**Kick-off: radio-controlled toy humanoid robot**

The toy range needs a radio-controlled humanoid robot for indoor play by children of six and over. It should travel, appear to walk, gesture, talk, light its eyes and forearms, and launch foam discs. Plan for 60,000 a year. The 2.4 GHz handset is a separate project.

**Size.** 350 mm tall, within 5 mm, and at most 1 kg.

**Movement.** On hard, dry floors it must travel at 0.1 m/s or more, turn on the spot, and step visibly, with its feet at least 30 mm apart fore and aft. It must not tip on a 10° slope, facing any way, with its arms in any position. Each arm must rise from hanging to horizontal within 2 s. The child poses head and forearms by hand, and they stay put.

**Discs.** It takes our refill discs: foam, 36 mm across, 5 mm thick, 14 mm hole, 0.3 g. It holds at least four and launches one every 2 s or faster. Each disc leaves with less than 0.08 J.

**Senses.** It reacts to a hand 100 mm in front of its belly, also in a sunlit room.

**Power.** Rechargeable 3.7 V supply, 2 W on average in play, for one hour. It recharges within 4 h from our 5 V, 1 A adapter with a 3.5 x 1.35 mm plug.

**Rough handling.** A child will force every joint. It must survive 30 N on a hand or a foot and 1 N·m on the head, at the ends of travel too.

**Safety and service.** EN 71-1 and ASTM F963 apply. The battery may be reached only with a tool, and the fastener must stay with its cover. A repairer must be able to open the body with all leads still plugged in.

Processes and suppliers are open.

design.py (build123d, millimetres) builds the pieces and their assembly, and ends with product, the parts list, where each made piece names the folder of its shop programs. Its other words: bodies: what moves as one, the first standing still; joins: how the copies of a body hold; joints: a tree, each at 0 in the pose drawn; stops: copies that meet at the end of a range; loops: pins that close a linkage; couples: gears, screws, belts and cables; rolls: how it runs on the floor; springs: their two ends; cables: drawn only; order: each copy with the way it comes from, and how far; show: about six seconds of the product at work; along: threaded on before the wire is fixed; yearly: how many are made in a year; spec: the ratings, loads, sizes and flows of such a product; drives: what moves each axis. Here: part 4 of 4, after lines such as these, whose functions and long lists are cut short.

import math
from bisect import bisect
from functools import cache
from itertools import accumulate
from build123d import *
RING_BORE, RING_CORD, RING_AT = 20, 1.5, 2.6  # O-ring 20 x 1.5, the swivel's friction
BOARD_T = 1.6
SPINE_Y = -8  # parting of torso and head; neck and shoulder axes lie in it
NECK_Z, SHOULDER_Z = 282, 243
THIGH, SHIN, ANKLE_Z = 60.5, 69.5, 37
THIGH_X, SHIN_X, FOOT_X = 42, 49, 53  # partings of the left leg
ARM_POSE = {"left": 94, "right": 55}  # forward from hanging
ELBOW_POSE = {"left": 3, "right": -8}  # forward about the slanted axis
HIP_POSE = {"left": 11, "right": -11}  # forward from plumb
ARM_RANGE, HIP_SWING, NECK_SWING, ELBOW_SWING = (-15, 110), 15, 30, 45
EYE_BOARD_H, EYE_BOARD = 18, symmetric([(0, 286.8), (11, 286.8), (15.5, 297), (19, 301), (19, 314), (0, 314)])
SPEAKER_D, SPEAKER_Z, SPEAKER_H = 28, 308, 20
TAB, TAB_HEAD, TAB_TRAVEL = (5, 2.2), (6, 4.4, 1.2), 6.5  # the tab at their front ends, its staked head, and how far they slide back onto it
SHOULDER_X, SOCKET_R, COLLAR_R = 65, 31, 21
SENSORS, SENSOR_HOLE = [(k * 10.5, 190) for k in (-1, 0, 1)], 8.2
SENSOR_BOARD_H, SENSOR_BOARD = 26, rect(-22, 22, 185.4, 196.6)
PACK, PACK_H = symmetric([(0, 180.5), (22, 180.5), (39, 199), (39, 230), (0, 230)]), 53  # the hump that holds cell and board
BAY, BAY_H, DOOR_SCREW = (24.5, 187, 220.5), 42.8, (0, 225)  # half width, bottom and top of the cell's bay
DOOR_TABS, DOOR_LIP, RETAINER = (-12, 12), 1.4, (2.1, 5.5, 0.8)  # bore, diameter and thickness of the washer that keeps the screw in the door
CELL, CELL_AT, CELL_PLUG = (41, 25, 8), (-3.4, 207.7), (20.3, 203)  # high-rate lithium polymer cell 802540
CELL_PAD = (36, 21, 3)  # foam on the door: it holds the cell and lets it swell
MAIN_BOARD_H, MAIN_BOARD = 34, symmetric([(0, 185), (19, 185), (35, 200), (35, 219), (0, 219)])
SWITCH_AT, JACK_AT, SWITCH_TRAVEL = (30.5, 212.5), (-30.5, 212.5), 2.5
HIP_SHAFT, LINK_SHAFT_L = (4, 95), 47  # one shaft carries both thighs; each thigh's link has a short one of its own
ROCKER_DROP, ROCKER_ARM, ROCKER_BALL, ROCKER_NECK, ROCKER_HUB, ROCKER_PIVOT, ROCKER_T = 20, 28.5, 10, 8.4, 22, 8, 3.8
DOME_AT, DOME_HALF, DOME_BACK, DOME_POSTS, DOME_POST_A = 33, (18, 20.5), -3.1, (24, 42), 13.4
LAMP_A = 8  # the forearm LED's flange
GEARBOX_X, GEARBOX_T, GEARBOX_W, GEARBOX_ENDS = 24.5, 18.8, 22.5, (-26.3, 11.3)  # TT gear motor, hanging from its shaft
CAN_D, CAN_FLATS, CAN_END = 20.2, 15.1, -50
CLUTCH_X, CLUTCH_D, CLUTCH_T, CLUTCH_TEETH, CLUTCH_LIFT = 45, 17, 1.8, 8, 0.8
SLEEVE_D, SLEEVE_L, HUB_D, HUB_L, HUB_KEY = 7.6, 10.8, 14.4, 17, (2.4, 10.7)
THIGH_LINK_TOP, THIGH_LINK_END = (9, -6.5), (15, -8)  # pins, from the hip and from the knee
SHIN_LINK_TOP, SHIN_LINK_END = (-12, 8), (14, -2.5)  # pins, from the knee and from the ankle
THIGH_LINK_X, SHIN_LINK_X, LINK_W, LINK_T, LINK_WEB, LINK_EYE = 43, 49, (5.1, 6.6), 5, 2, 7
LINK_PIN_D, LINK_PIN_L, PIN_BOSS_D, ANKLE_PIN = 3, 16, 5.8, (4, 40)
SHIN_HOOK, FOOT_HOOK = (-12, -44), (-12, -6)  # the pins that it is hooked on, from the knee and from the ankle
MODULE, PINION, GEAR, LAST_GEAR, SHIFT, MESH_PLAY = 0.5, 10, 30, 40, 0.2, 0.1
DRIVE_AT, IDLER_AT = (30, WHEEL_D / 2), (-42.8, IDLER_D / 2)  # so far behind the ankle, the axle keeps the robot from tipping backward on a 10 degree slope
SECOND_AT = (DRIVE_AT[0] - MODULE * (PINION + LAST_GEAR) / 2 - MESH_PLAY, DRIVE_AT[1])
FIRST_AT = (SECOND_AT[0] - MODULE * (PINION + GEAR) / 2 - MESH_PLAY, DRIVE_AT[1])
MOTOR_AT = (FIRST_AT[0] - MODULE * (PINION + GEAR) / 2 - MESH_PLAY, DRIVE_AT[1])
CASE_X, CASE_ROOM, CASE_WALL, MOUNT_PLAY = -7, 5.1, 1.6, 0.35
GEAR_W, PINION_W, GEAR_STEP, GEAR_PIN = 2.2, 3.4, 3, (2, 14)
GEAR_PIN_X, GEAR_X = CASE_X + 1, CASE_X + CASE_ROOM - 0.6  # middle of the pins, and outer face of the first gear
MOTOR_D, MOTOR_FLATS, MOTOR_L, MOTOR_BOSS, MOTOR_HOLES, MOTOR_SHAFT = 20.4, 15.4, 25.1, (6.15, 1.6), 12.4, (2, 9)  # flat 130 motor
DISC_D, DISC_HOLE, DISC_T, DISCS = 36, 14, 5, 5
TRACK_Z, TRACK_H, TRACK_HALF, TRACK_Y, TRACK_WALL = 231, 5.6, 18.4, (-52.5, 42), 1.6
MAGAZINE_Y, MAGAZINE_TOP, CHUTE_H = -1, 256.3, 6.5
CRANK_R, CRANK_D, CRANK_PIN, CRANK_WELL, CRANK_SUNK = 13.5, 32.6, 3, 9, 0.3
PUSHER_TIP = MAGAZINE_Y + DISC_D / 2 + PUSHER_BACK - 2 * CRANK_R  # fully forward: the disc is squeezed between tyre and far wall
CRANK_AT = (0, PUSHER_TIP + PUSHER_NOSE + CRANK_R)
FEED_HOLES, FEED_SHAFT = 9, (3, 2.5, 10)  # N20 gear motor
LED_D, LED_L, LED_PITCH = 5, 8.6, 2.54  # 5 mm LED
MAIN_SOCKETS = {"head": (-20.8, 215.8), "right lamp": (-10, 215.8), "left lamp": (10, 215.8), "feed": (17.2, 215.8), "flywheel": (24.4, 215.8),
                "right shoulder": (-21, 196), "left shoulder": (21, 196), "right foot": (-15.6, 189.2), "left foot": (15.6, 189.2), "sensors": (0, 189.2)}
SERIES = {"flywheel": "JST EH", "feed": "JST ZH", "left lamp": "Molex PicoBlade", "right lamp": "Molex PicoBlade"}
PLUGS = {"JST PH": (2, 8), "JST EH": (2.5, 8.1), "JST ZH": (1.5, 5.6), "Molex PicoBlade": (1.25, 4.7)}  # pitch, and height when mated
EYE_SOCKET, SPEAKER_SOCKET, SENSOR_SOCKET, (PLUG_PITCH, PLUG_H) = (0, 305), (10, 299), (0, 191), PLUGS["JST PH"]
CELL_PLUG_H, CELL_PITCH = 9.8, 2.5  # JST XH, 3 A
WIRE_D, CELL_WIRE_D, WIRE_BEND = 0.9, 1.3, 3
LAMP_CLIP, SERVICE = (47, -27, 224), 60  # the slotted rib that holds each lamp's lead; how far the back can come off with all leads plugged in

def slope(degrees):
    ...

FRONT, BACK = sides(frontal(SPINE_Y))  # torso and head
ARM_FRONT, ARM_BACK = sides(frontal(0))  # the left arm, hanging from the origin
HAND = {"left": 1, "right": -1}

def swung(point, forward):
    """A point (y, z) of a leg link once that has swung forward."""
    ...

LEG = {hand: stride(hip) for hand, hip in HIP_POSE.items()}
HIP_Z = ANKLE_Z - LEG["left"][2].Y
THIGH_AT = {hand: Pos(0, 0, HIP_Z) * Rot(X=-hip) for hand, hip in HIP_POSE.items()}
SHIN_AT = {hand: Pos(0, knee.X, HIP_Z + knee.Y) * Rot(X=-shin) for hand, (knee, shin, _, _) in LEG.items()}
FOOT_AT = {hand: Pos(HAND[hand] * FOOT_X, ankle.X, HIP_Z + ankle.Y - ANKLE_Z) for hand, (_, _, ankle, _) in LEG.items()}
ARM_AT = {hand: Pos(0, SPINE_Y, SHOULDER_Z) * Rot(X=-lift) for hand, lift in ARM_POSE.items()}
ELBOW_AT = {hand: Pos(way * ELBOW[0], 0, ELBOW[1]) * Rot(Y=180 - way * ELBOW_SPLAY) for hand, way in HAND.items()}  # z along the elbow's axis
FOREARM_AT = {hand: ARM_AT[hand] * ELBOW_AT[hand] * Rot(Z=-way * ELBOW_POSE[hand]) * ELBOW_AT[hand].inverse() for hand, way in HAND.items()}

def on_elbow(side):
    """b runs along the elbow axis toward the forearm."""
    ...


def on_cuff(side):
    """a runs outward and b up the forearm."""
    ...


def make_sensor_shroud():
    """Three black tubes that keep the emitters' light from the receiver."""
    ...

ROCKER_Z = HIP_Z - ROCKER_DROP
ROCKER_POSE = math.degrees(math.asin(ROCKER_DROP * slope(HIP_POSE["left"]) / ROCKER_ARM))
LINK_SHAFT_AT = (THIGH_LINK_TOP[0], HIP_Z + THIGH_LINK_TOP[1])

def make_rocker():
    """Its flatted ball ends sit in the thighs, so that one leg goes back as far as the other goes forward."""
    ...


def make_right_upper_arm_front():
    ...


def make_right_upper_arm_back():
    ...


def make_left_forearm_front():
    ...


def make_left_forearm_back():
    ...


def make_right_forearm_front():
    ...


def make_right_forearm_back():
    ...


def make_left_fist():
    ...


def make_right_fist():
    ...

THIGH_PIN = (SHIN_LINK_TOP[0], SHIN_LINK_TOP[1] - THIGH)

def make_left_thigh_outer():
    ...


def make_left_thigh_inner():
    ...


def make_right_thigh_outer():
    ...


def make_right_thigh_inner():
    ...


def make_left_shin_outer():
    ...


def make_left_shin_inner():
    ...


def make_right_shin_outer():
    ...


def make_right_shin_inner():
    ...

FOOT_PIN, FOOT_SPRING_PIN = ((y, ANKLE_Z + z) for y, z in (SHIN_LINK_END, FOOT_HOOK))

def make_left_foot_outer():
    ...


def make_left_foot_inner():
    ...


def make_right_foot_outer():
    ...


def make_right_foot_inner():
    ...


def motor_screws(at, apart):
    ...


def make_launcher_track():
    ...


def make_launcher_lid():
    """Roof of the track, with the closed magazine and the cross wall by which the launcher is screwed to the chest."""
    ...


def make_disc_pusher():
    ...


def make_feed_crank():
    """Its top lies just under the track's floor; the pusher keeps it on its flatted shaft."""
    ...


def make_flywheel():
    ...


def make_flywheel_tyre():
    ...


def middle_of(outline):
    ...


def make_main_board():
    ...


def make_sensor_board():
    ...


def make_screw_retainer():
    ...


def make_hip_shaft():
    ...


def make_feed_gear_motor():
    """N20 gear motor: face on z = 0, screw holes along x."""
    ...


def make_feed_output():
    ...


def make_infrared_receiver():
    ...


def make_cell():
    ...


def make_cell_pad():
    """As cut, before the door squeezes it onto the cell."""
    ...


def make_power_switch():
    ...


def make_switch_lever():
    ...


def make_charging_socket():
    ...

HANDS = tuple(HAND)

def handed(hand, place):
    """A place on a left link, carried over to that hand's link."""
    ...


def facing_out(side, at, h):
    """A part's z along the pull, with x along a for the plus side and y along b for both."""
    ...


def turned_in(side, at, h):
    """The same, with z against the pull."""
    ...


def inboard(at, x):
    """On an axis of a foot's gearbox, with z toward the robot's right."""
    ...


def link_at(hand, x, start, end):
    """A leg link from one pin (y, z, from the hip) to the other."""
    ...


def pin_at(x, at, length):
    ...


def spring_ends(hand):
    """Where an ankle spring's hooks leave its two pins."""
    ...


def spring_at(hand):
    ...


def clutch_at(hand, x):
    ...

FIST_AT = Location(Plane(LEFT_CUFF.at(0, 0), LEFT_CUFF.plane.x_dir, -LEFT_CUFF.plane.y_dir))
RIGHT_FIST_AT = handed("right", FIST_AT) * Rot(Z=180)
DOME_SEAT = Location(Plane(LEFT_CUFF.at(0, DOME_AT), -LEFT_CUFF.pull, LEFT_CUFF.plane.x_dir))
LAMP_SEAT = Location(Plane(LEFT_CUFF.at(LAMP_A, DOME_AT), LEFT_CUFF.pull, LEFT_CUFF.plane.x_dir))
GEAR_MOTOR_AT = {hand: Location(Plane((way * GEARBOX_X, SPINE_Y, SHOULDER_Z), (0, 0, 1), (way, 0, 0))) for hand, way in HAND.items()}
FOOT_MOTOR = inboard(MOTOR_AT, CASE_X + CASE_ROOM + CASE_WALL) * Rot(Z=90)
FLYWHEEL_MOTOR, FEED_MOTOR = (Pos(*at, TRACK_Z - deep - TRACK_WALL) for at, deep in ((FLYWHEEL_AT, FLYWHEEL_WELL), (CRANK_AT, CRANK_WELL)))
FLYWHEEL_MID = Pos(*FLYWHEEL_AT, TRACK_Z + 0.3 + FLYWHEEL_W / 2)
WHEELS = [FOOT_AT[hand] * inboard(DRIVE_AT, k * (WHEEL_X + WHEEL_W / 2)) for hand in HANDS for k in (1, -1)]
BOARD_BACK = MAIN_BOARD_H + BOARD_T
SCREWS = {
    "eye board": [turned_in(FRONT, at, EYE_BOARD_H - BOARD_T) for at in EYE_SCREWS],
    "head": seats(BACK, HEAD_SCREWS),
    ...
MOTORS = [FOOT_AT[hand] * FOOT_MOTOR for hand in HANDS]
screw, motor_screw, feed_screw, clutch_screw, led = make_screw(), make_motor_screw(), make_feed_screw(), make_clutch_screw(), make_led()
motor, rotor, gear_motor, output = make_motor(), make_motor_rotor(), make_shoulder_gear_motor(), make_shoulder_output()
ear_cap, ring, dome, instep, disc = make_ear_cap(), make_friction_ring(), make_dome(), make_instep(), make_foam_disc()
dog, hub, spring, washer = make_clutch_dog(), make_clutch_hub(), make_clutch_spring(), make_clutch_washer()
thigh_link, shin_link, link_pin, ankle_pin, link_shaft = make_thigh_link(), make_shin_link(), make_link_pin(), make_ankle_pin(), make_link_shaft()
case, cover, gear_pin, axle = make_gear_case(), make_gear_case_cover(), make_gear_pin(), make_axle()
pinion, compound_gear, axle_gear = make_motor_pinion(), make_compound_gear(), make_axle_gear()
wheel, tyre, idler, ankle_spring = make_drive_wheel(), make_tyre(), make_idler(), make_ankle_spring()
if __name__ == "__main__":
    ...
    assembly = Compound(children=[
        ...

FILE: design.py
        ARM_AT["right"] * make_right_upper_arm_front(),  # Right upper arm front-1
        ARM_AT["right"] * make_right_upper_arm_back(),  # Right upper arm back-1
        FOREARM_AT["left"] * make_left_forearm_front(),  # Left forearm front-1
        FOREARM_AT["left"] * make_left_forearm_back(),  # Left forearm back-1
        FOREARM_AT["right"] * make_right_forearm_front(),  # Right forearm front-1
        FOREARM_AT["right"] * make_right_forearm_back(),  # Right forearm back-1
        FOREARM_AT["left"] * FIST_AT * make_left_fist(),  # Left fist-1
        FOREARM_AT["right"] * RIGHT_FIST_AT * make_right_fist(),  # Right fist-1
        *[FOREARM_AT[hand] * handed(hand, DOME_SEAT) * Rot(Z=90 - 90 * HAND[hand]) * dome for hand in HANDS],  # Dome
        *[FOREARM_AT[hand] * handed(hand, LAMP_SEAT) * led for hand in HANDS],  # Forearm LED
        *[GEAR_MOTOR_AT[hand] * gear_motor for hand in HANDS],  # Shoulder gear motor
        *[clutch_at(hand, GEARBOX_X) * output for hand in HANDS],  # Shoulder output
        *[clutch_at(hand, CLUTCH_X) * dog for hand in HANDS],  # Clutch dog
        *[clutch_at(hand, CLUTCH_X + CLUTCH_T) * hub for hand in HANDS],  # Clutch hub
        *[clutch_at(hand, CLUTCH_X + 2 * CLUTCH_T) * spring for hand in HANDS],  # Clutch spring
        *[clutch_at(hand, CLUTCH_X + SLEEVE_L) * washer for hand in HANDS],  # Clutch washer
        *[clutch_at(hand, CLUTCH_X + SLEEVE_L + 0.8) * clutch_screw for hand in HANDS],  # Clutch screw
        pin_at(0, (0, HIP_Z), HIP_SHAFT[1]) * make_hip_shaft(),  # Hip shaft-1
        *[pin_at(way * (HIP_SHAFT[1] - LINK_SHAFT_L) / 2, LINK_SHAFT_AT, LINK_SHAFT_L) * link_shaft for way in HAND.values()],  # Link shaft
        Pos(0, 0, ROCKER_Z) * Rot(Z=-ROCKER_POSE) * make_rocker(),  # Rocker-1
        THIGH_AT["left"] * make_left_thigh_outer(),  # Left thigh outer-1
        THIGH_AT["left"] * make_left_thigh_inner(),  # Left thigh inner-1

        THIGH_AT["right"] * make_right_thigh_outer(),  # Right thigh outer-1
        THIGH_AT["right"] * make_right_thigh_inner(),  # Right thigh inner-1
        SHIN_AT["left"] * make_left_shin_outer(),  # Left shin outer-1
        SHIN_AT["left"] * make_left_shin_inner(),  # Left shin inner-1
        SHIN_AT["right"] * make_right_shin_outer(),  # Right shin outer-1
        SHIN_AT["right"] * make_right_shin_inner(),  # Right shin inner-1
        FOOT_AT["left"] * make_left_foot_outer(),  # Left foot outer-1
        FOOT_AT["left"] * make_left_foot_inner(),  # Left foot inner-1
        FOOT_AT["right"] * make_right_foot_outer(),  # Right foot outer-1
        FOOT_AT["right"] * make_right_foot_inner(),  # Right foot inner-1
        *[FOOT_AT[hand] * instep for hand in HANDS],  # Instep
        *[link_at(hand, THIGH_LINK_X, Vector(*THIGH_LINK_TOP), knee + swung(THIGH_LINK_END, shin)) * thigh_link for hand, (knee, shin, _, _) in LEG.items()],  # Thigh link
        *[link_at(hand, SHIN_LINK_X, top, ankle + Vector(*SHIN_LINK_END)) * shin_link for hand, (_, _, ankle, top) in LEG.items()],  # Shin link
        *[THIGH_AT[hand] * pin_at(way * SHIN_LINK_X, THIGH_PIN, LINK_PIN_L) * link_pin for hand, way in HAND.items()],  # Link pin
        *[SHIN_AT[hand] * pin_at(way * THIGH_LINK_X, THIGH_LINK_END, LINK_PIN_L) * link_pin for hand, way in HAND.items()],  # Link pin
        *[FOOT_AT[hand] * pin_at(way * (SHIN_LINK_X - FOOT_X), FOOT_PIN, LINK_PIN_L) * link_pin for hand, way in HAND.items()],  # Link pin
        *[SHIN_AT[hand] * pin_at(way * SHIN_LINK_X, SHIN_HOOK, LINK_PIN_L) * link_pin for hand, way in HAND.items()],  # Link pin
        *[FOOT_AT[hand] * pin_at(way * (SHIN_LINK_X - FOOT_X), FOOT_SPRING_PIN, LINK_PIN_L) * link_pin for hand, way in HAND.items()],  # Link pin
        *[FOOT_AT[hand] * pin_at(0, (0, ANKLE_Z), ANKLE_PIN[1]) * ankle_pin for hand in HANDS],  # Ankle pin
        *[spring_at(hand) * ankle_spring for hand in HANDS],  # Ankle spring
        *[FOOT_AT[hand] * case for hand in HANDS],  # Gear case
        *[FOOT_AT[hand] * cover for hand in HANDS],  # Gear case cover
        *[place * motor for place in MOTORS],  # Foot motor
        *[place * rotor for place in MOTORS],  # Foot motor rotor
        *[FOOT_AT[hand] * inboard(MOTOR_AT, GEAR_X) * pinion for hand in HANDS],  # Motor pinion
        *[FOOT_AT[hand] * inboard(at, GEAR_X - k * GEAR_STEP) * compound_gear for hand in HANDS for k, at in enumerate((FIRST_AT, SECOND_AT))],  # Compound gear
        *[FOOT_AT[hand] * pin_at(GEAR_PIN_X, at, GEAR_PIN[1]) * gear_pin for hand in HANDS for at in (FIRST_AT, SECOND_AT)],  # Gear pin
        *[FOOT_AT[hand] * inboard(DRIVE_AT, GEAR_X - 2 * GEAR_STEP) * axle_gear for hand in HANDS],  # Axle gear
        *[FOOT_AT[hand] * inboard(DRIVE_AT, 0) * axle for hand in HANDS],  # Axle
        *[place * wheel for place in WHEELS],  # Drive wheel
        *[place * tyre for place in WHEELS],  # Tyre
        *[FOOT_AT[hand] * inboard(IDLER_AT, 0) * idler for hand in HANDS],  # Idler
        Pos() * make_launcher_track(),  # Launcher track-1
        Pos() * make_launcher_lid(),  # Launcher lid-1
        Pos(0, PUSHER_TIP, TRACK_Z + 0.1) * make_disc_pusher(),  # Disc pusher-1
        Pos(*CRANK_AT, TRACK_Z - CRANK_SUNK) * make_feed_crank(),  # Feed crank-1
        FEED_MOTOR * make_feed_gear_motor(),  # Feed gear motor-1
        FEED_MOTOR * make_feed_output(),  # Feed output-1
        FLYWHEEL_MOTOR * motor,  # Flywheel motor-1
        FLYWHEEL_MOTOR * rotor,  # Flywheel motor rotor-1
        FLYWHEEL_MID * make_flywheel(),  # Flywheel-1
        FLYWHEEL_MID * make_flywheel_tyre(),  # Flywheel tyre-1
        Pos(0, PUSHER_TIP - DISC_D / 2 - 0.1, TRACK_Z) * disc,  # Foam disc-1
        *[Pos(0, MAGAZINE_Y, TRACK_Z + k * DISC_T) * disc for k in range(1, DISCS)],  # Foam disc
        Pos() * make_sensor_shroud(),  # Sensor shroud-1
        facing_out(FRONT, (0, middle_of(SENSOR_BOARD)), SENSOR_BOARD_H - BOARD_T) * make_sensor_board(),  # Sensor board-1
        *[facing_out(FRONT, at, SENSOR_BOARD_H) * led for at in SENSORS[::2]],  # Infrared emitter
        facing_out(FRONT, SENSORS[1], SENSOR_BOARD_H) * make_infrared_receiver(),  # Infrared receiver-1
        turned_in(BACK, (0, middle_of(MAIN_BOARD)), BOARD_BACK) * make_main_board(),  # Main board-1
        facing_out(BACK, SWITCH_AT, BOARD_BACK) * make_power_switch(),  # Power switch-1
        Pos(0, 0, -SWITCH_TRAVEL / 2) * facing_out(BACK, SWITCH_AT, BOARD_BACK) * make_switch_lever(),  # Switch lever-1
        facing_out(BACK, JACK_AT, BOARD_BACK) * make_charging_socket(),  # Charging socket-1
        facing_out(BACK, CELL_AT, BAY_H + 0.05) * make_cell(),  # Battery-1
        facing_out(BACK, CELL_AT, PACK_H - CELL_PAD[2]) * make_cell_pad(),  # Cell pad-1
        facing_out(BACK, DOOR_SCREW, PACK_H - RETAINER[2] - 0.1) * make_screw_retainer(),  # Screw retainer-1
        *[place * screw for places in SCREWS.values() for place in places],  # Screw
        *[place * Pos(x, 0, CASE_WALL) * motor_screw for place in (*MOTORS, FLYWHEEL_MOTOR) for x, _ in motor_screws((0, 0), MOTOR_HOLES)],  # Motor screw
        *[FEED_MOTOR * Pos(x, 0, TRACK_WALL) * feed_screw for x, _ in motor_screws((0, 0), FEED_HOLES)],  # Feed screw
    ])


# ---------------------------------------------------------------- the product
def moulded(material, finish, *names):
    return {name: {"folder": name.lower().replace(" ", "_"), "material": material, "finish": finish} for name in names}


def unit(name, *parts):
    """The fixed and the moving part of one bought unit, each as (piece, finish, grams, tapped holes)."""
    return {piece: {"bought": name, "finish": finish, "grams": grams, "threads": threads} for piece, finish, grams, threads in parts}


def tapped(d, pitch, apart, deep):
    return [{"male": False, "d": d, "pitch": pitch, "from": [x, 0, 0], "to": [x, 0, -deep]} for x, _ in motor_screws((0, 0), apart)]


def xyz(v):
    return [round(c, 3) for c in Vector(v)]


def spot(place, *point):
    return xyz((place * Pos(*point)).position)


def heading(place, *way):
    return xyz(Vector(spot(place, *way)) - place.position)


def screws(group):
    first = 1 + sum(len(places) for places in list(SCREWS.values())[:list(SCREWS).index(group)])
    return [f"Screw-{first + k}" for k in range(len(SCREWS[group]))]


def put(way, travel, *copies):
    return {"put": list(copies), "from": xyz(way), "travel": travel}


def group(name, first, *steps):
    return {"group": name, "steps": [{"put": first if isinstance(first, list) else [first]}, *steps]}


def hinge(name, on, at, axis, **more):
    """A hinge that moves the body of its own name, unless another is given."""
    return {"name": name, "type": "hinge", "on": on, "moves": name, "at": xyz(at), "axis": xyz(axis), **more}


UP, DOWN, AHEAD, BEHIND, LEFT, RIGHT = (0, 0, 1), (0, 0, -1), (0, -1, 0), (0, 1, 0), (1, 0, 0), (-1, 0, 0)
WHITE, BLUE, BLACK, NATURAL = "white plastic", "#0b4a8c plastic", "black plastic", "#f0eee4 plastic"
SHELLS = [f"{body} {half}" for body in ("Torso", "Pelvis", "Head", "Left upper arm", "Right upper arm", "Left forearm", "Right forearm") for half in ("front", "back")]
SHELLS += [f"{hand} {link} {half}" for hand in ("Left", "Right") for link in ("thigh", "shin", "foot") for half in ("outer", "inner")]
CAN_HOLES = tapped(2, 0.4, MOTOR_HOLES, 3.2)
PIECES = {
    **moulded("ABS", WHITE, *SHELLS, "Battery door", "Ear cap"),
    **moulded("ABS", BLUE, "Instep"),
    **{name: {**piece, "set": True} for name, piece in moulded("ABS", BLUE, "Crest", "Left shoulder strip", "Right shoulder strip").items()},  # heat-staked
    **moulded("acetal (POM)", BLUE, "Thigh link", "Shin link"),
    **moulded("ABS", BLACK, "Left fist", "Right fist", "Sensor shroud", "Launcher track", "Launcher lid"),
    **moulded("PA6", BLACK, "Gear case", "Gear case cover"),
    **moulded("PC", "#1446ff clear plastic", "Visor", "Dome"),
    **moulded("acetal (POM)", NATURAL, "Motor pinion", "Compound gear", "Axle gear", "Drive wheel", "Idler", "Flywheel", "Rocker", "Clutch dog", "Clutch hub", "Feed crank", "Disc pusher"),
    **moulded("TPE", "black rubber", "Tyre", "Flywheel tyre"),
    **{name: {"folder": name.lower().replace(" ", "_"), "material": "FR4"} for name in ("Main board", "Eye board", "Sensor board")},
    "Foam disc": {"bought": "EVA foam disc 36 x 5, refill ammunition", "material": "foam", "finish": "#c0141e foam", "grams": 0.3, "prop": True},
    "Axle": {"folder": "axle", "material": "cold-heading steel C10C", "finish": "nickel steel"},
    "Clutch spring": {"folder": "clutch_spring", "material": "spring steel"},
    "Ankle spring": {"folder": "ankle_spring", "material": "spring steel"},
    "Screw": {"bought": "TAPPING 2.6x8"},
    "Clutch screw": {"bought": "TAPPING 2.2x9.5"},
    "Motor screw": {"bought": "ISO7045 M2x4"},
    "Feed screw": {"bought": "ISO7045 M1.6x3"},
    "Clutch washer": {"bought": "mudguard washer 2.4 x 10 x 0.8", "material": "steel", "finish": "zinc steel", "grams": 0.5},
    "Screw retainer": {"bought": "nylon retaining washer 2.1 x 5.5 x 0.8, which grips the screw's thread", "material": "PA6", "finish": NATURAL, "grams": 0.02},
    "Hip shaft": {"bought": "hardened and ground shaft 4 x 95, 58 HRC", "material": "steel", "finish": "steel", "grams": 9.4},
    "Link shaft": {"bought": "hardened and ground shaft 4 x 47, 58 HRC", "material": "steel", "finish": "steel", "grams": 4.6},
    **{name: {"bought": f"ISO2338 {d}x{length}"} for name, (d, length) in (("Link pin", (LINK_PIN_D, LINK_PIN_L)), ("Ankle pin", ANKLE_PIN), ("Gear pin", GEAR_PIN))},
    "Friction ring": {"bought": f"ORING {RING_BORE}x{RING_CORD}"},
    **unit("flat 130 DC motor 3.7 V 0.65 A stall 4400 rpm, with knurled shaft and suppression capacitor", ("Foot motor", "zinc steel", 17, CAN_HOLES), ("Foot motor rotor", "steel", 7, [])),
    **unit("flat 130 DC motor 3.7 V 1.2 A stall 13000 rpm, with knurled shaft and suppression capacitor", ("Flywheel motor", "zinc steel", 17, CAN_HOLES), ("Flywheel motor rotor", "steel", 7, [])),
    **unit("TT gear motor 1:220 3.7 V 0.65 A stall, with suppression capacitor", ("Shoulder gear motor", BLACK, 26, []), ("Shoulder output", NATURAL, 2, [])),
    **unit("N20 gear motor 3.7 V 0.3 A stall 70 rpm, with suppression capacitor", ("Feed gear motor", "brass", 9, tapped(1.6, 0.35, FEED_HOLES, 2.2)), ("Feed output", "steel", 1, [])),
    **unit("slide switch SPDT 3 A, long lever", ("Power switch", "zinc steel", 1.4, []), ("Switch lever", BLACK, 0.3, [])),
    "Charging socket": {"bought": "DC socket 3.5 x 1.35, upright, 5 V 1 A", "finish": BLACK, "grams": 1.5},
    "Battery": {"bought": "lithium polymer cell 802540, 3.7 V 650 mAh, 15 C (9.7 A), with protection circuit, thermistor and JST XH plug", "finish": "#2a62c8 plastic", "grams": 17},
    "Cell pad": {"bought": "self-adhesive foam pad 36 x 21 x 3", "material": "foam", "finish": "black foam", "grams": 0.2},
    "Speaker": {"bought": "speaker 28 mm 8 ohm 0.5 W", "finish": BLACK, "grams": 5},
    "Eye LED": {"bought": "LED 5 mm blue 3 V 20 mA", "finish": "clear", "grams": 0.3},
    "Forearm LED": {"bought": "LED 5 mm blue 3 V 20 mA", "finish": "clear", "grams": 0.3},
    "Infrared emitter": {"bought": "infrared LED 5 mm 940 nm 1.3 V 20 mA", "finish": BLACK, "grams": 0.3},
    "Infrared receiver": {"bought": "infrared receiver sensor IRM-H638T, 38 kHz, 3 V", "finish": BLACK, "grams": 0.1},
}

BODIES = {
    "torso": ["Torso front-1"],
    "head": ["Head front-1", "Head back-1", "Visor-1", "Crest-1", "Ear cap-1", "Ear cap-2", "Eye board-1", "Eye LED-1", "Eye LED-2", "Speaker-1",
             *screws("eye board"), *screws("head")],
    "rocker": ["Rocker-1"],
    "flywheel": ["Flywheel motor rotor-1", "Flywheel-1", "Flywheel tyre-1"],
    "feed": ["Feed output-1", "Feed crank-1"],
    "pusher": ["Disc pusher-1"],
    "disc": ["Foam disc-1"],
    "switch": ["Switch lever-1"],
}
JOINTS = [
    hinge("neck", "torso", (0, SPINE_Y, NECK_Z), UP, moves="head", range=[-NECK_SWING, NECK_SWING], holds_by=["Friction ring-1", "Head front-1"]),
    hinge("rocker", "torso", (0, 0, ROCKER_Z), UP),
    hinge("flywheel", "torso", FLYWHEEL_MID.position, UP),
    hinge("feed", "torso", (*CRANK_AT, TRACK_Z), UP),
    {"name": "pusher", "type": "slide", "on": "torso", "moves": "pusher", "at": [0, PUSHER_TIP, TRACK_Z], "axis": list(BEHIND)},
    {"name": "disc", "type": "slide", "on": "torso", "moves": "disc", "at": [0, PUSHER_TIP, TRACK_Z], "axis": list(AHEAD), "range": [0, 120], "comes_out": True},
    {"name": "switch", "type": "slide", "on": "torso", "moves": "switch", "at": xyz(BACK.at(*SWITCH_AT, BOARD_BACK)), "axis": list(UP), "range": [0, SWITCH_TRAVEL]},
]
STOPS = [{"joint": "neck", "at": way * NECK_SWING, "between": ["Head back-1", "Torso back-1"]} for way in (1, -1)]
LOOPS = [{"between": ["pusher", "feed"], "type": "slot", "at": [0, CRANK_AT[1] - CRANK_R, TRACK_Z + 2], "axis": list(UP), "along": list(LEFT)}]
COUPLES, SPRINGS = [], []
JOINS = [
    ["Flywheel-1", "Flywheel motor rotor-1", "press"], ["Flywheel tyre-1", "Flywheel-1", "press"], ["Feed crank-1", "Feed output-1", "press"],
    ["Cell pad-1", "Battery door-1", "glue"],
    ["Speaker-1", "Head back-1", "glue"], ["Crest-1", "Head front-1", "stake"], *[[f"{hand.title()} shoulder strip-1", "Torso front-1", "stake"] for hand in HANDS],
    *[[lamp, "Eye board-1", "solder"] for lamp in ("Eye LED-1", "Eye LED-2")],
    *[[lamp, "Sensor board-1", "solder"] for lamp in ("Infrared emitter-1", "Infrared emitter-2", "Infrared receiver-1")],
    *[[part, "Main board-1", "solder"] for part in ("Power switch-1", "Charging socket-1")],
]
DRIVES = [
    {"joint": "flywheel", "by": ["Flywheel motor-1", "Flywheel motor rotor-1"], "rated": 0.0006, "peak": 0.0025, "speed": 60000},
    {"joint": "feed", "by": ["Feed gear motor-1", "Feed output-1"], "rated": 0.025, "peak": 0.1, "speed": 360},
]
ORDER, ONTO_TAB = [], [[0, -TAB_TRAVEL, 0], [0, 0, 35]]

for n, (hand, way) in enumerate(HAND.items(), 1):
    Hand, out, inward = hand.title(), (way, 0, 0), (-way, 0, 0)
    arm, forearm, thigh, shin, foot = ARM_AT[hand], FOREARM_AT[hand], THIGH_AT[hand], SHIN_AT[hand], FOOT_AT[hand]
    one, two = 2 * n - 1, 2 * n
    shell = lambda name: f"{Hand} {name}-1"
    clutch = [f"Clutch {part}-{n}" for part in ("dog", "hub", "spring", "washer", "screw")]
    motor_fixings = [f"Motor screw-{one}", f"Motor screw-{two}"]
    BODIES |= {
        f"{hand} upper arm": [shell("upper arm front"), shell("upper arm back"), f"Friction ring-{n + 1}", f"Shoulder output-{n}", *clutch, *screws(f"{hand} upper arm")],
        f"{hand} forearm": [shell("forearm front"), shell("forearm back"), shell("fist"), f"Dome-{n}", f"Forearm LED-{n}", *screws(f"{hand} forearm")],
        f"{hand} thigh": [shell("thigh outer"), shell("thigh inner"), f"Link pin-{n}", *screws(f"{hand} thigh")],
        f"{hand} shin": [shell("shin outer"), shell("shin inner"), f"Link pin-{n + 2}", f"Link pin-{n + 6}", f"Ankle spring-{n}", *screws(f"{hand} shin")],
        f"{hand} foot": [shell("foot outer"), shell("foot inner"), f"Instep-{n}", f"Link pin-{n + 4}", f"Link pin-{n + 8}", f"Ankle pin-{n}", f"Gear case-{n}", f"Gear case cover-{n}",
                         f"Foot motor-{n}", f"Gear pin-{one}", f"Gear pin-{two}", *motor_fixings, *screws(f"{hand} foot"), *screws(f"{hand} gear case")],
        f"{hand} thigh link": [f"Thigh link-{n}"],
        f"{hand} shin link": [f"Shin link-{n}"],
        f"{hand} rotor": [f"Foot motor rotor-{n}", f"Motor pinion-{n}"],
        f"{hand} first gear": [f"Compound gear-{one}"],
        f"{hand} second gear": [f"Compound gear-{two}"],
        f"{hand} wheels": [f"Axle-{n}", f"Axle gear-{n}", *(f"{part}-{k}" for part in ("Drive wheel", "Tyre") for k in (one, two))],
        f"{hand} idler": [f"Idler-{n}"],
    }
    elbow, hip = arm * ELBOW_AT[hand], HIP_POSE[hand]
    JOINTS += [
        hinge(f"{hand} shoulder", "torso", spot(arm, way * SHOULDER_X, 0, 0), RIGHT, moves=f"{hand} upper arm", range=[end - ARM_POSE[hand] for end in ARM_RANGE]),
        hinge(f"{hand} elbow", f"{hand} upper arm", elbow.position, heading(elbow, 0, 0, -way), moves=f"{hand} forearm",
              range=[k * ELBOW_SWING - ELBOW_POSE[hand] for k in (-1, 1)], holds_by=[f"Friction ring-{n + 1}", shell("forearm front")]),
        hinge(f"{hand} hip", "torso", spot(thigh, way * THIGH_X, 0, 0), RIGHT, moves=f"{hand} thigh", holds_by="load", **({"range": [-HIP_SWING - hip, HIP_SWING - hip]} if n == 1 else {})),
        hinge(f"{hand} knee", f"{hand} thigh", spot(shin, way * SHIN_X, 0, 0), RIGHT, moves=f"{hand} shin"),
        hinge(f"{hand} ankle", f"{hand} shin", spot(foot, 0, 0, ANKLE_Z), RIGHT, moves=f"{hand} foot"),
        hinge(f"{hand} thigh link", f"{hand} shin", spot(shin, way * THIGH_LINK_X, *THIGH_LINK_END), RIGHT),
        hinge(f"{hand} shin link", f"{hand} thigh", spot(thigh, way * SHIN_LINK_X, *THIGH_PIN), RIGHT),
        *[hinge(f"{hand} {name}", f"{hand} foot", spot(foot, CASE_X, *at), LEFT) for name, at in (
            ("wheels", DRIVE_AT), ("second gear", SECOND_AT), ("first gear", FIRST_AT), ("rotor", MOTOR_AT))],
        hinge(f"{hand} idler", f"{hand} foot", spot(foot, 0, *IDLER_AT), LEFT),
    ]
    STOPS += [{"joint": f"{hand} elbow", "at": k * ELBOW_SWING - ELBOW_POSE[hand], "between": [shell(f"upper arm {half}"), shell(f"forearm {half}")]} for k, half in ((1, "back"), (-1, "front"))]
    STOPS += [{"joint": f"{hand} shoulder", "at": end - ARM_POSE[hand], "between": [shell("upper arm back"), "Torso front-1"]} for end in ARM_RANGE]
    ball = Pos(0, 0, ROCKER_Z) * Rot(Z=-ROCKER_POSE)
    LOOPS += [
        {"between": [f"{hand} thigh link", "torso"], "at": [way * THIGH_LINK_X, *xyz((*LINK_SHAFT_AT, 0))[:2]], "axis": list(LEFT)},
        {"between": [f"{hand} shin link", f"{hand} foot"], "at": spot(foot, way * (SHIN_LINK_X - FOOT_X), *FOOT_PIN), "axis": list(LEFT)},
        {"between": [f"{hand} thigh", "rocker"], "type": "slot", "at": spot(ball, way * ROCKER_ARM, 0, 0), "axis": list(LEFT), "along": heading(thigh, *Vector(way * ROCKER_DROP, 0, ROCKER_ARM).normalized())},
    ]
    COUPLES += [{"follows": f"{hand} {follows}", "drive": f"{hand} {drive}", "ratio": -count / PINION, "between": between} for follows, drive, count, between in (
        ("second gear", "wheels", LAST_GEAR, [f"Compound gear-{two}", f"Axle gear-{n}"]),
        ("first gear", "second gear", GEAR, [f"Compound gear-{one}", f"Compound gear-{two}"]),
        ("rotor", "first gear", GEAR, [f"Motor pinion-{n}", f"Compound gear-{one}"]))]
    JOINS += [[f"Motor pinion-{n}", f"Foot motor rotor-{n}", "press"], [f"Axle gear-{n}", f"Axle-{n}", "press"], [f"Forearm LED-{n}", shell("forearm front"), "glue"]]
    JOINS += [[f"{part}-{k}", seat, "press"] for k in (one, two) for part, seat in (("Drive wheel", f"Axle-{n}"), ("Tyre", f"Drive wheel-{k}"))]
    top, bottom = spring_ends(hand)
    SPRINGS.append({"copy": f"Ankle spring-{n}", "from": [f"{hand} shin", xyz(top)], "to": [f"{hand} foot", xyz(bottom)]})
    DRIVES += [
        {"joint": f"{hand} shoulder", "by": [f"Shoulder gear motor-{n}", f"Shoulder output-{n}"], "rated": 0.065, "peak": 0.15, "speed": 85},
        {"joint": f"{hand} wheels", "by": [f"Foot motor-{n}", f"Foot motor rotor-{n}"], "rated": 0.015, "peak": 0.06, "speed": 600},
    ]
    arm_back, forearm_back = heading(arm, *BEHIND), heading(forearm, *BEHIND)
    lamp_path = [heading(forearm, 0, 6, 0), heading(forearm * handed(hand, LAMP_SEAT), 0, 0, -8), heading(forearm, 0, 25, 0)]
    ORDER += [
        *[group(f"wheel {k}", f"Drive wheel-{k}", put(LEFT, 12, f"Tyre-{k}")) for k in (one, two)],
        group(f"{hand} axle", f"Axle-{n}", put(RIGHT, 25, f"Axle gear-{n}")),
        group(f"{hand} gearbox", f"Gear case-{n}", put(LEFT, 25, f"Foot motor-{n}", f"Foot motor rotor-{n}"), put(RIGHT, 15, *motor_fixings),
              put(RIGHT, 15, f"Motor pinion-{n}"), put(RIGHT, 20, f"Gear pin-{one}", f"Gear pin-{two}"), put(RIGHT, 20, f"Compound gear-{one}"),
              put(RIGHT, 20, f"Compound gear-{two}"), put(RIGHT, 45, f"@{hand} axle"), put(RIGHT, 25, f"Gear case cover-{n}"), put(RIGHT, 25, *screws(f"{hand} gear case")),
              put(LEFT, 20, f"@wheel {one}"), put(RIGHT, 20, f"@wheel {two}")),
        # The motor's lead, soldered and with its plug on, is laid through the open shin and thigh; the gearbox hangs on it until it goes into the foot.
        group(f"{hand} knee", shell("shin inner"), put(out, 40, f"Link pin-{n + 2}", f"Link pin-{n + 6}"), put(out, 60, shell("thigh inner")), put(out, 40, f"Link pin-{n}"),
              put(out, 45, f"Thigh link-{n}"), put(out, 60, f"Link shaft-{n}"), put(out, 40, f"Shin link-{n}"), put(out, 40, f"Ankle spring-{n}"),
              put(out, 45, shell("thigh outer")), put(out, 45, screws(f"{hand} thigh")[0]), put(inward, 45, screws(f"{hand} thigh")[1]),
              put(out, 45, shell("shin outer")), put(inward, 45, *screws(f"{hand} shin"))),
        group(f"{hand} toe", shell("foot outer"), put(inward, 20, f"Idler-{n}")),
        group(f"{hand} leg", shell("foot inner"), put(out, 45, f"@{hand} gearbox"), put(out, 60, f"Instep-{n}"), put(UP, 25, f"@{hand} knee"),
              put(out, 50, f"Ankle pin-{n}", f"Link pin-{n + 4}", f"Link pin-{n + 8}"), put(out, 50, f"@{hand} toe"), put(inward, 45, *screws(f"{hand} foot"))),
        # The lamp's lead is laid through the open upper arm in the same way.
        group(f"{hand} upper arm", shell("upper arm front"), put(arm_back, 20, shell("upper arm back")), put(arm_back, 45, *screws(f"{hand} upper arm")),
              put(heading(elbow, *UP), 12, f"Friction ring-{n + 1}")),
        group(f"{hand} arm drive", [f"Shoulder gear motor-{n}", f"Shoulder output-{n}"], *[put(out, 25, part) for part in clutch]),
        group(f"{hand} arm", shell("forearm front"), put(forearm_back, 30, f"Dome-{n}"), {"put": [f"Forearm LED-{n}"], "path": lamp_path}, put(forearm_back, 30, shell("fist")),
              put(forearm_back, 45, f"@{hand} upper arm"), put(forearm_back, 45, shell("forearm back")), put(forearm_back, 45, *screws(f"{hand} forearm")),
              put(inward, 20, f"@{hand} arm drive")),
    ]

STOPS += [{"joint": "left hip", "at": k * HIP_SWING - HIP_POSE["left"], "between": ["Left thigh inner-1", "Link shaft-1"]} for k in (1, -1)]
ORDER += [
    group("legs", "@left leg", put(RIGHT, 40, "Hip shaft-1"), put(RIGHT, 20, "Rocker-1"), put(RIGHT, 40, "@right leg"),
          put(BEHIND, 60, "Pelvis back-1"), put(AHEAD, 60, "Pelvis front-1"), put(BEHIND, 45, *screws("pelvis"))),
    group("eyes", "Eye board-1", put(AHEAD, 10, "Eye LED-1", "Eye LED-2")),
    group("back of head", "Head back-1", put(AHEAD, 30, "Speaker-1")),
    group("face", "Head front-1", {"put": ["Crest-1"], "path": ONTO_TAB}, put(BEHIND, 45, "Visor-1"), put(BEHIND, 40, "@eyes"), put(BEHIND, 40, *screws("eye board")),
          put(BEHIND, 25, "Ear cap-1", "Ear cap-2")),
    group("sensors", "Sensor board-1", put(AHEAD, 10, "Infrared emitter-1", "Infrared receiver-1", "Infrared emitter-2")),
    group("flywheel", "Flywheel-1", put(UP, 10, "Flywheel tyre-1")),
    group("launcher", "Launcher track-1", put(DOWN, 20, "Flywheel motor-1", "Flywheel motor rotor-1"), put(UP, 20, "Motor screw-5", "Motor screw-6"), put(UP, 15, "@flywheel"),
          put(DOWN, 20, "Feed gear motor-1", "Feed output-1"), put(UP, 20, "Feed screw-1", "Feed screw-2"), put(UP, 20, "Feed crank-1"), put(UP, 12, "Disc pusher-1"),
          put(UP, 12, "Foam disc-1"), put(UP, 12, "Launcher lid-1"), put(UP, 40, *screws("lid"))),
    group("controller", "Main board-1", put(BEHIND, 10, "Power switch-1", "Switch lever-1"), put(BEHIND, 10, "Charging socket-1")),
    group("back", "Torso back-1", put(AHEAD, 60, "@controller"), put(AHEAD, 50, *screws("main board"))),
    group("door", "Battery door-1", put(AHEAD, 10, "Cell pad-1")),
    {"put": ["Torso front-1"]}, {"put": ["Left shoulder strip-1", "Right shoulder strip-1"], "path": ONTO_TAB},
    put(BEHIND, 50, "Sensor shroud-1"), put(BEHIND, 50, "@sensors"), put(BEHIND, 45, *screws("sensor board")),
    put(BEHIND, 60, "@launcher"), put(BEHIND, 100, *screws("launcher")),
    *[{"put": [f"@{hand} arm"], "path": [[0, 20, 0], [way * 70, 0, 0]]} for hand, way in HAND.items()],
    put(BEHIND, 60, "@legs"),
    put(BEHIND, SERVICE, "@back"), put(BEHIND, 70, *screws("torso")),  # all leads are plugged in first, and fold into the belly as the back closes
    put(UP, 12, "Friction ring-1"), put(AHEAD, 40, "@face"),  # the head's lead is plugged into the eye board from behind, then the speaker's
    put(BEHIND, 40, "@back of head"), put(BEHIND, 45, *screws("head")), put(BEHIND, 20, "Battery-1"),
    put(BEHIND, 10, "Screw retainer-1"), {"put": ["@door"], "path": [[0, 0, 3], [0, 15, 0]]}, put(BEHIND, 15, *screws("door")),
    *[{"put": [f"Foam disc-{k + 1}"], "path": [[0, 0, round(MAGAZINE_TOP + 0.6 - TRACK_Z - k * DISC_T, 1)], [0, 70, 0]]} for k in range(1, DISCS)],
]


def wire(core, points, d=WIRE_D):
    """A wire along straight runs between (body, point), with every corner rounded."""
    at = [Vector(p) for _, p in points]
    runs = [q - p for p, q in zip(at, at[1:])]
    through = [(points[0][0], at[0], runs[0])]
    for k, (u, v) in enumerate(zip(runs, runs[1:]), 1):
        back = min(2 * WIRE_BEND * slope(u.get_angle(v) / 2) + 1, u.length * (0.48 if k > 1 else 0.96), v.length * (0.48 if k < len(runs) - 1 else 0.96))
        through += [(points[k][0], at[k] - u.normalized() * back, u), (points[k][0], at[k] + v.normalized() * back, v)]
    through.append((points[-1][0], at[-1], runs[-1]))
    return {"d": d, "finish": f"{('red', 'black', 'yellow', 'green', 'blue')[core]} plastic", "through": [[body, xyz(p), xyz(way.normalized())] for body, p, way in through]}


def leads(socket, route, *tails):
    """Wires side by side from a socket of the main board along a route of (body, point), and each on by its own tail."""
    (a, b), (pitch, high), wires = MAIN_SOCKETS[socket], PLUGS[SERIES.get(socket, "JST PH")], []
    at, sideways, spread = [BACK.at(a, b, MAIN_BOARD_H - high), *(Vector(p) for _, p in route), Vector(tails[0][0][1])], Vector(LEFT), []
    for before, corner, after in zip(at, at[1:], at[2:]):
        u, v = (corner - before).normalized(), (after - corner).normalized()
        sideways = (sideways - u * sideways.dot(u)).normalized()
        spread.append(sideways - u * sideways.dot(v) / (1 + u.dot(v)))
        sideways -= (u + v) * sideways.dot(v) / (1 + u.dot(v))
    for k, tail in enumerate(tails):
        apart = k - (len(tails) - 1) / 2
        start = [("torso", BACK.at(a + apart * pitch, b, MAIN_BOARD_H - high - out)) for out in (0, 3)]
        wires.append(wire(k, start + [(body, Vector(p) + step * apart * (WIRE_D + 0.05)) for (body, p), step in zip(route, spread)] + tail))
    return wires


def on(body, place, way, *points):
    """Points on a left link, carried to where that hand's link stands."""
    return [(body, spot(place, way * x, y, z)) for x, y, z in points]


def in_torso(*points, way=1):
    return on("torso", Pos(), way, *points)


def plugged(body, at, h, count):
    """The last points of each wire that ends in a socket on the back of a small board, in the order of its pins."""
    return [[(body, FRONT.at(at[0] + (k - (count - 1) / 2) * PLUG_PITCH, at[1], h - BOARD_T - PLUG_H - out)) for out in (2, 0)] for k in range(count)]


def cell_wire(k):
    """From the cell's far corner along the bottom of the bay, so that the cell can be lifted out before it is unplugged."""
    x, z = CELL_PLUG[0], CELL_PLUG[1] + (1 - k) * CELL_PITCH
    corner, foot, low, high = CELL_AT[0] - CELL[0] / 2 + 3, CELL_AT[1] - CELL[1] / 2, BAY_H + 6.8 - 1.4 * k, BAY_H + 9.2 - 1.35 * k
    points = [(corner, foot, low), (corner, foot - 5, low), (x - 10, foot - 5, low), (x, foot - 5, high), (x, z, high), (x, z, BOARD_BACK + CELL_PLUG_H)]
    return wire(k, [("torso", BACK.at(*p)) for p in points], CELL_WIRE_D)


# Every lead of the main board has a fold in the belly, the room that gear motors, launcher and waist shut off from clutches, magazine and seam.
TAB_END = -MOTOR_L - 2.4
CABLES = [
    *leads("head", [*in_torso((-20, 6, 215.8), (-18, 6, 201), (-18, -12, 201), (-18, -12, 209), (-22.3, -7, 220), (-22.3, -7, 271), (0, SPINE_Y, 272)),
                    *on("head", Pos(), 1, (0, SPINE_Y, NECK_Z + 10), (0, 3.5, 299), (0, 3.5, 321), (0, -6, 321), (0, -6, 305))], *plugged("head", EYE_SOCKET, EYE_BOARD_H, 4)),
    *[wire(k, [*end[::-1], *on("head", Pos(), 1, (9 + 2 * k, -5, 299), (19 + k, -6, 307 - k), (19 + k, -10, 323 + k), (way * 8.5, -10, 323 + k), (way * 8.5, -3, SPEAKER_Z - 1)), ("head", BACK.at(way * 8.5, SPEAKER_Z - 1, SPEAKER_H - 3.2))])
      for k, (way, end) in enumerate(zip((1, -1), plugged("head", SPEAKER_SOCKET, EYE_BOARD_H, 2)))],
    *leads("sensors", in_torso((0, -3, 189.2), (0, -10.5, 227), (0, -21.5, 227), (0, -13.5, 191)), *plugged("torso", SENSOR_SOCKET, SENSOR_BOARD_H, 5)),
    *leads("flywheel", in_torso((22, 7, 216), (22, -4, 226), (22, -17, 226), (22, -15, 215), (22, 11, 210), (22, 11, 200.5), (22, -16, 200.5)),
           *[on("torso", FLYWHEEL_MOTOR, 1, (k * 7.6, 7, TAB_END + 0.4), (k * 7.6, 1, TAB_END + 0.4)) for k in (-1, 1)]),
    *leads("feed", in_torso((17.2, -15, 215.8), (17.2, -15, 203), (17.2, 9, 203)), *[on("torso", FEED_MOTOR, 1, *tail) for tail in ([(10, 2, -29.5), (-1, 2, -30), (-4, 0, -26)], [(10, 0, -25.4), (4.2, 0, -25.4)])]),
    *[cell_wire(k) for k in range(3)],
]
for hand, way in HAND.items():
    cuff, elbow, can, tab = on_cuff(ARM_FRONT), on_elbow(ARM_FRONT), GEARBOX_X + GEARBOX_T / 2, SHOULDER_Z + CAN_END - 1.2
    tails = [(can, 6, tab), (can, SPINE_Y + 7.2, tab)], [(can + 2.2, 7, tab), (can + 2.2, -7, tab), (can + 0.5, SPINE_Y - 6.8, tab)]
    CABLES += leads(f"{hand} shoulder", in_torso((21, -26, 196), (21, -26, 187), (21, 4, 187), (26, 9, 192.5), way=way), *[in_torso(*tail, way=way) for tail in tails[::way]])
    x, y, z = LAMP_CLIP  # from the clip the lamp's lead bows freely to the arm's journal, which it enters midway between the hub's keys
    CABLES += leads(f"{hand} lamp", [
        *in_torso((9, 1, 215.8), (9, 1, 186), (9.5, -26, 186), (9.5, -32, 212), (9.5, -20.6, 212), (37, -20.6, 212), (41, y, z), (54, y, z), (53, y - 6, z + 17), way=way),
        *on(f"{hand} upper arm", ARM_AT[hand], way, (49, 0, -9.6), (70, 0, -9.2), (81, 0, -11), elbow.at(-1, -7), elbow.at(0, 0)),
        *on(f"{hand} forearm", FOREARM_AT[hand], way, elbow.at(0, 10), cuff.at(-6, 41))],
        *[on(f"{hand} forearm", FOREARM_AT[hand], way, *(cuff.at(LAMP_A - a, DOME_AT + k * LED_PITCH / 2, k * up) for a, up in ((10, 0.6), (3, 0)))) for k in (-1, 1)])
    CABLES += leads(f"{hand} foot", [
        *in_torso((13, 4, 189.2), (13, -6, 224), (13, -18, 224), (13, -8, 184), (13, -6.5, 173.2), way=way),
        *on(f"{hand} thigh", THIGH_AT[hand], way, (36.5, -6.3, 7.5), (37.5, -6.8, -2), (37.5, -12.5, -12), (38, -10, -32), (43.5, -6.5, -50), (43.5, -6.8, -THIGH)),
        *on(f"{hand} shin", SHIN_AT[hand], way, (43.5, -8, -14), (43.5, -6.5, -42), (43.5, -8, -62)),
        *on(f"{hand} foot", FOOT_AT[hand], 1, (way * (43.5 - FOOT_X), -7.2, 36), (way * (43.5 - FOOT_X), -6.5, 28), (16, -6.5, 28))],
        *[on(f"{hand} foot", FOOT_AT[hand] * FOOT_MOTOR, 1, *tail) for tail in ([(-13, 0, TAB_END + 0.5), (-7.8, 0, TAB_END + 0.5)], [(-12, 4, -30), (2, 3, -30), (7.4, 0, TAB_END)])])

product = {
    "name": "Radio-controlled toy humanoid robot",
    "yearly": 60000,
    "pieces": PIECES,
    "bodies": BODIES,
    "joins": JOINS,
    "joints": JOINTS,
    "stops": STOPS,
    "loops": LOOPS,
    "couples": COUPLES,
    "drives": DRIVES,
    "springs": SPRINGS,
    "rolls": {"along": list(AHEAD), "wheels": [wheel for n, hand in enumerate(HANDS, 1) for wheel in ([f"{hand} wheels", f"Tyre-{2 * n - 1}", f"Tyre-{2 * n}"], [f"{hand} idler", f"Idler-{n}"])]},
    # Rails: 3.7 V from the cell (good for 9.7 A), 3 A at most, through its 3 A plug and the 3 A slide switch, which cuts all drives. Behind the switch:
    #   the flywheel motor, 1 A at start, on a 0.35 A resettable fuse of its own that trips if it jams, and a low-side MOSFET, by the pair "flywheel";
    #   VM, 2 A at most, on a 2 A resettable fuse; +3V0, 30 mA, from a regulator on VM. The charging socket gives 5 V, 0.3 A.
    # Foot and shoulder motors: one half of a DRV8847 (1 A) each, whose shunt limits a foot to 0.45 A and a shoulder to 0.32 A, by the pairs "left foot" to "right shoulder".
    # Feed motor (0.3 A; it is timed, and runs only while the flywheel is at speed), speaker, and the four blue LEDs (10 mA each): low-side MOSFETs on VM, by "feed", "head" and the two "lamp" pairs.
    # Infrared emitters and receiver: +3V0 and the radio controller's pins, by the five wires "sensors".
    "cables": CABLES,
    "order": ORDER,
    "show": [
        {"light": True, "seconds": 0.3},
        {"move": {"left hip": -22, "roll": 35, "left shoulder": -70, "right shoulder": 45}, "seconds": 1.2},
        {"move": {"left hip": 0, "roll": 70, "left shoulder": 0, "right shoulder": -25}, "seconds": 1.2},
        {"move": {"roll": 200, "right shoulder": 50, "neck": -25, "left elbow": 25, "right elbow": 25}, "seconds": 1.2},
        {"move": {"flywheel": 3600, "disc": 120}, "seconds": 0.6, "steady": True},
        {"move": {"flywheel": 7200, "feed": 360, "neck": 20}, "seconds": 1},
        {"move": {"right shoulder": 0, "neck": 0, "left elbow": 0, "right elbow": 0}, "seconds": 0.8},
    ],
    "spec": {"size": [None, None, 350], "grams": 850, "volts": 3.7, "watts": 2, "run_hours": 1,
             "loads": [{"joint": "neck", "newton_metres": 1}, {"joint": "left elbow", "newtons": 30}, {"joint": "left shoulder", "newtons": 30}, {"joint": "left hip", "newtons": 30}]},  # a child's hand against the stops
}
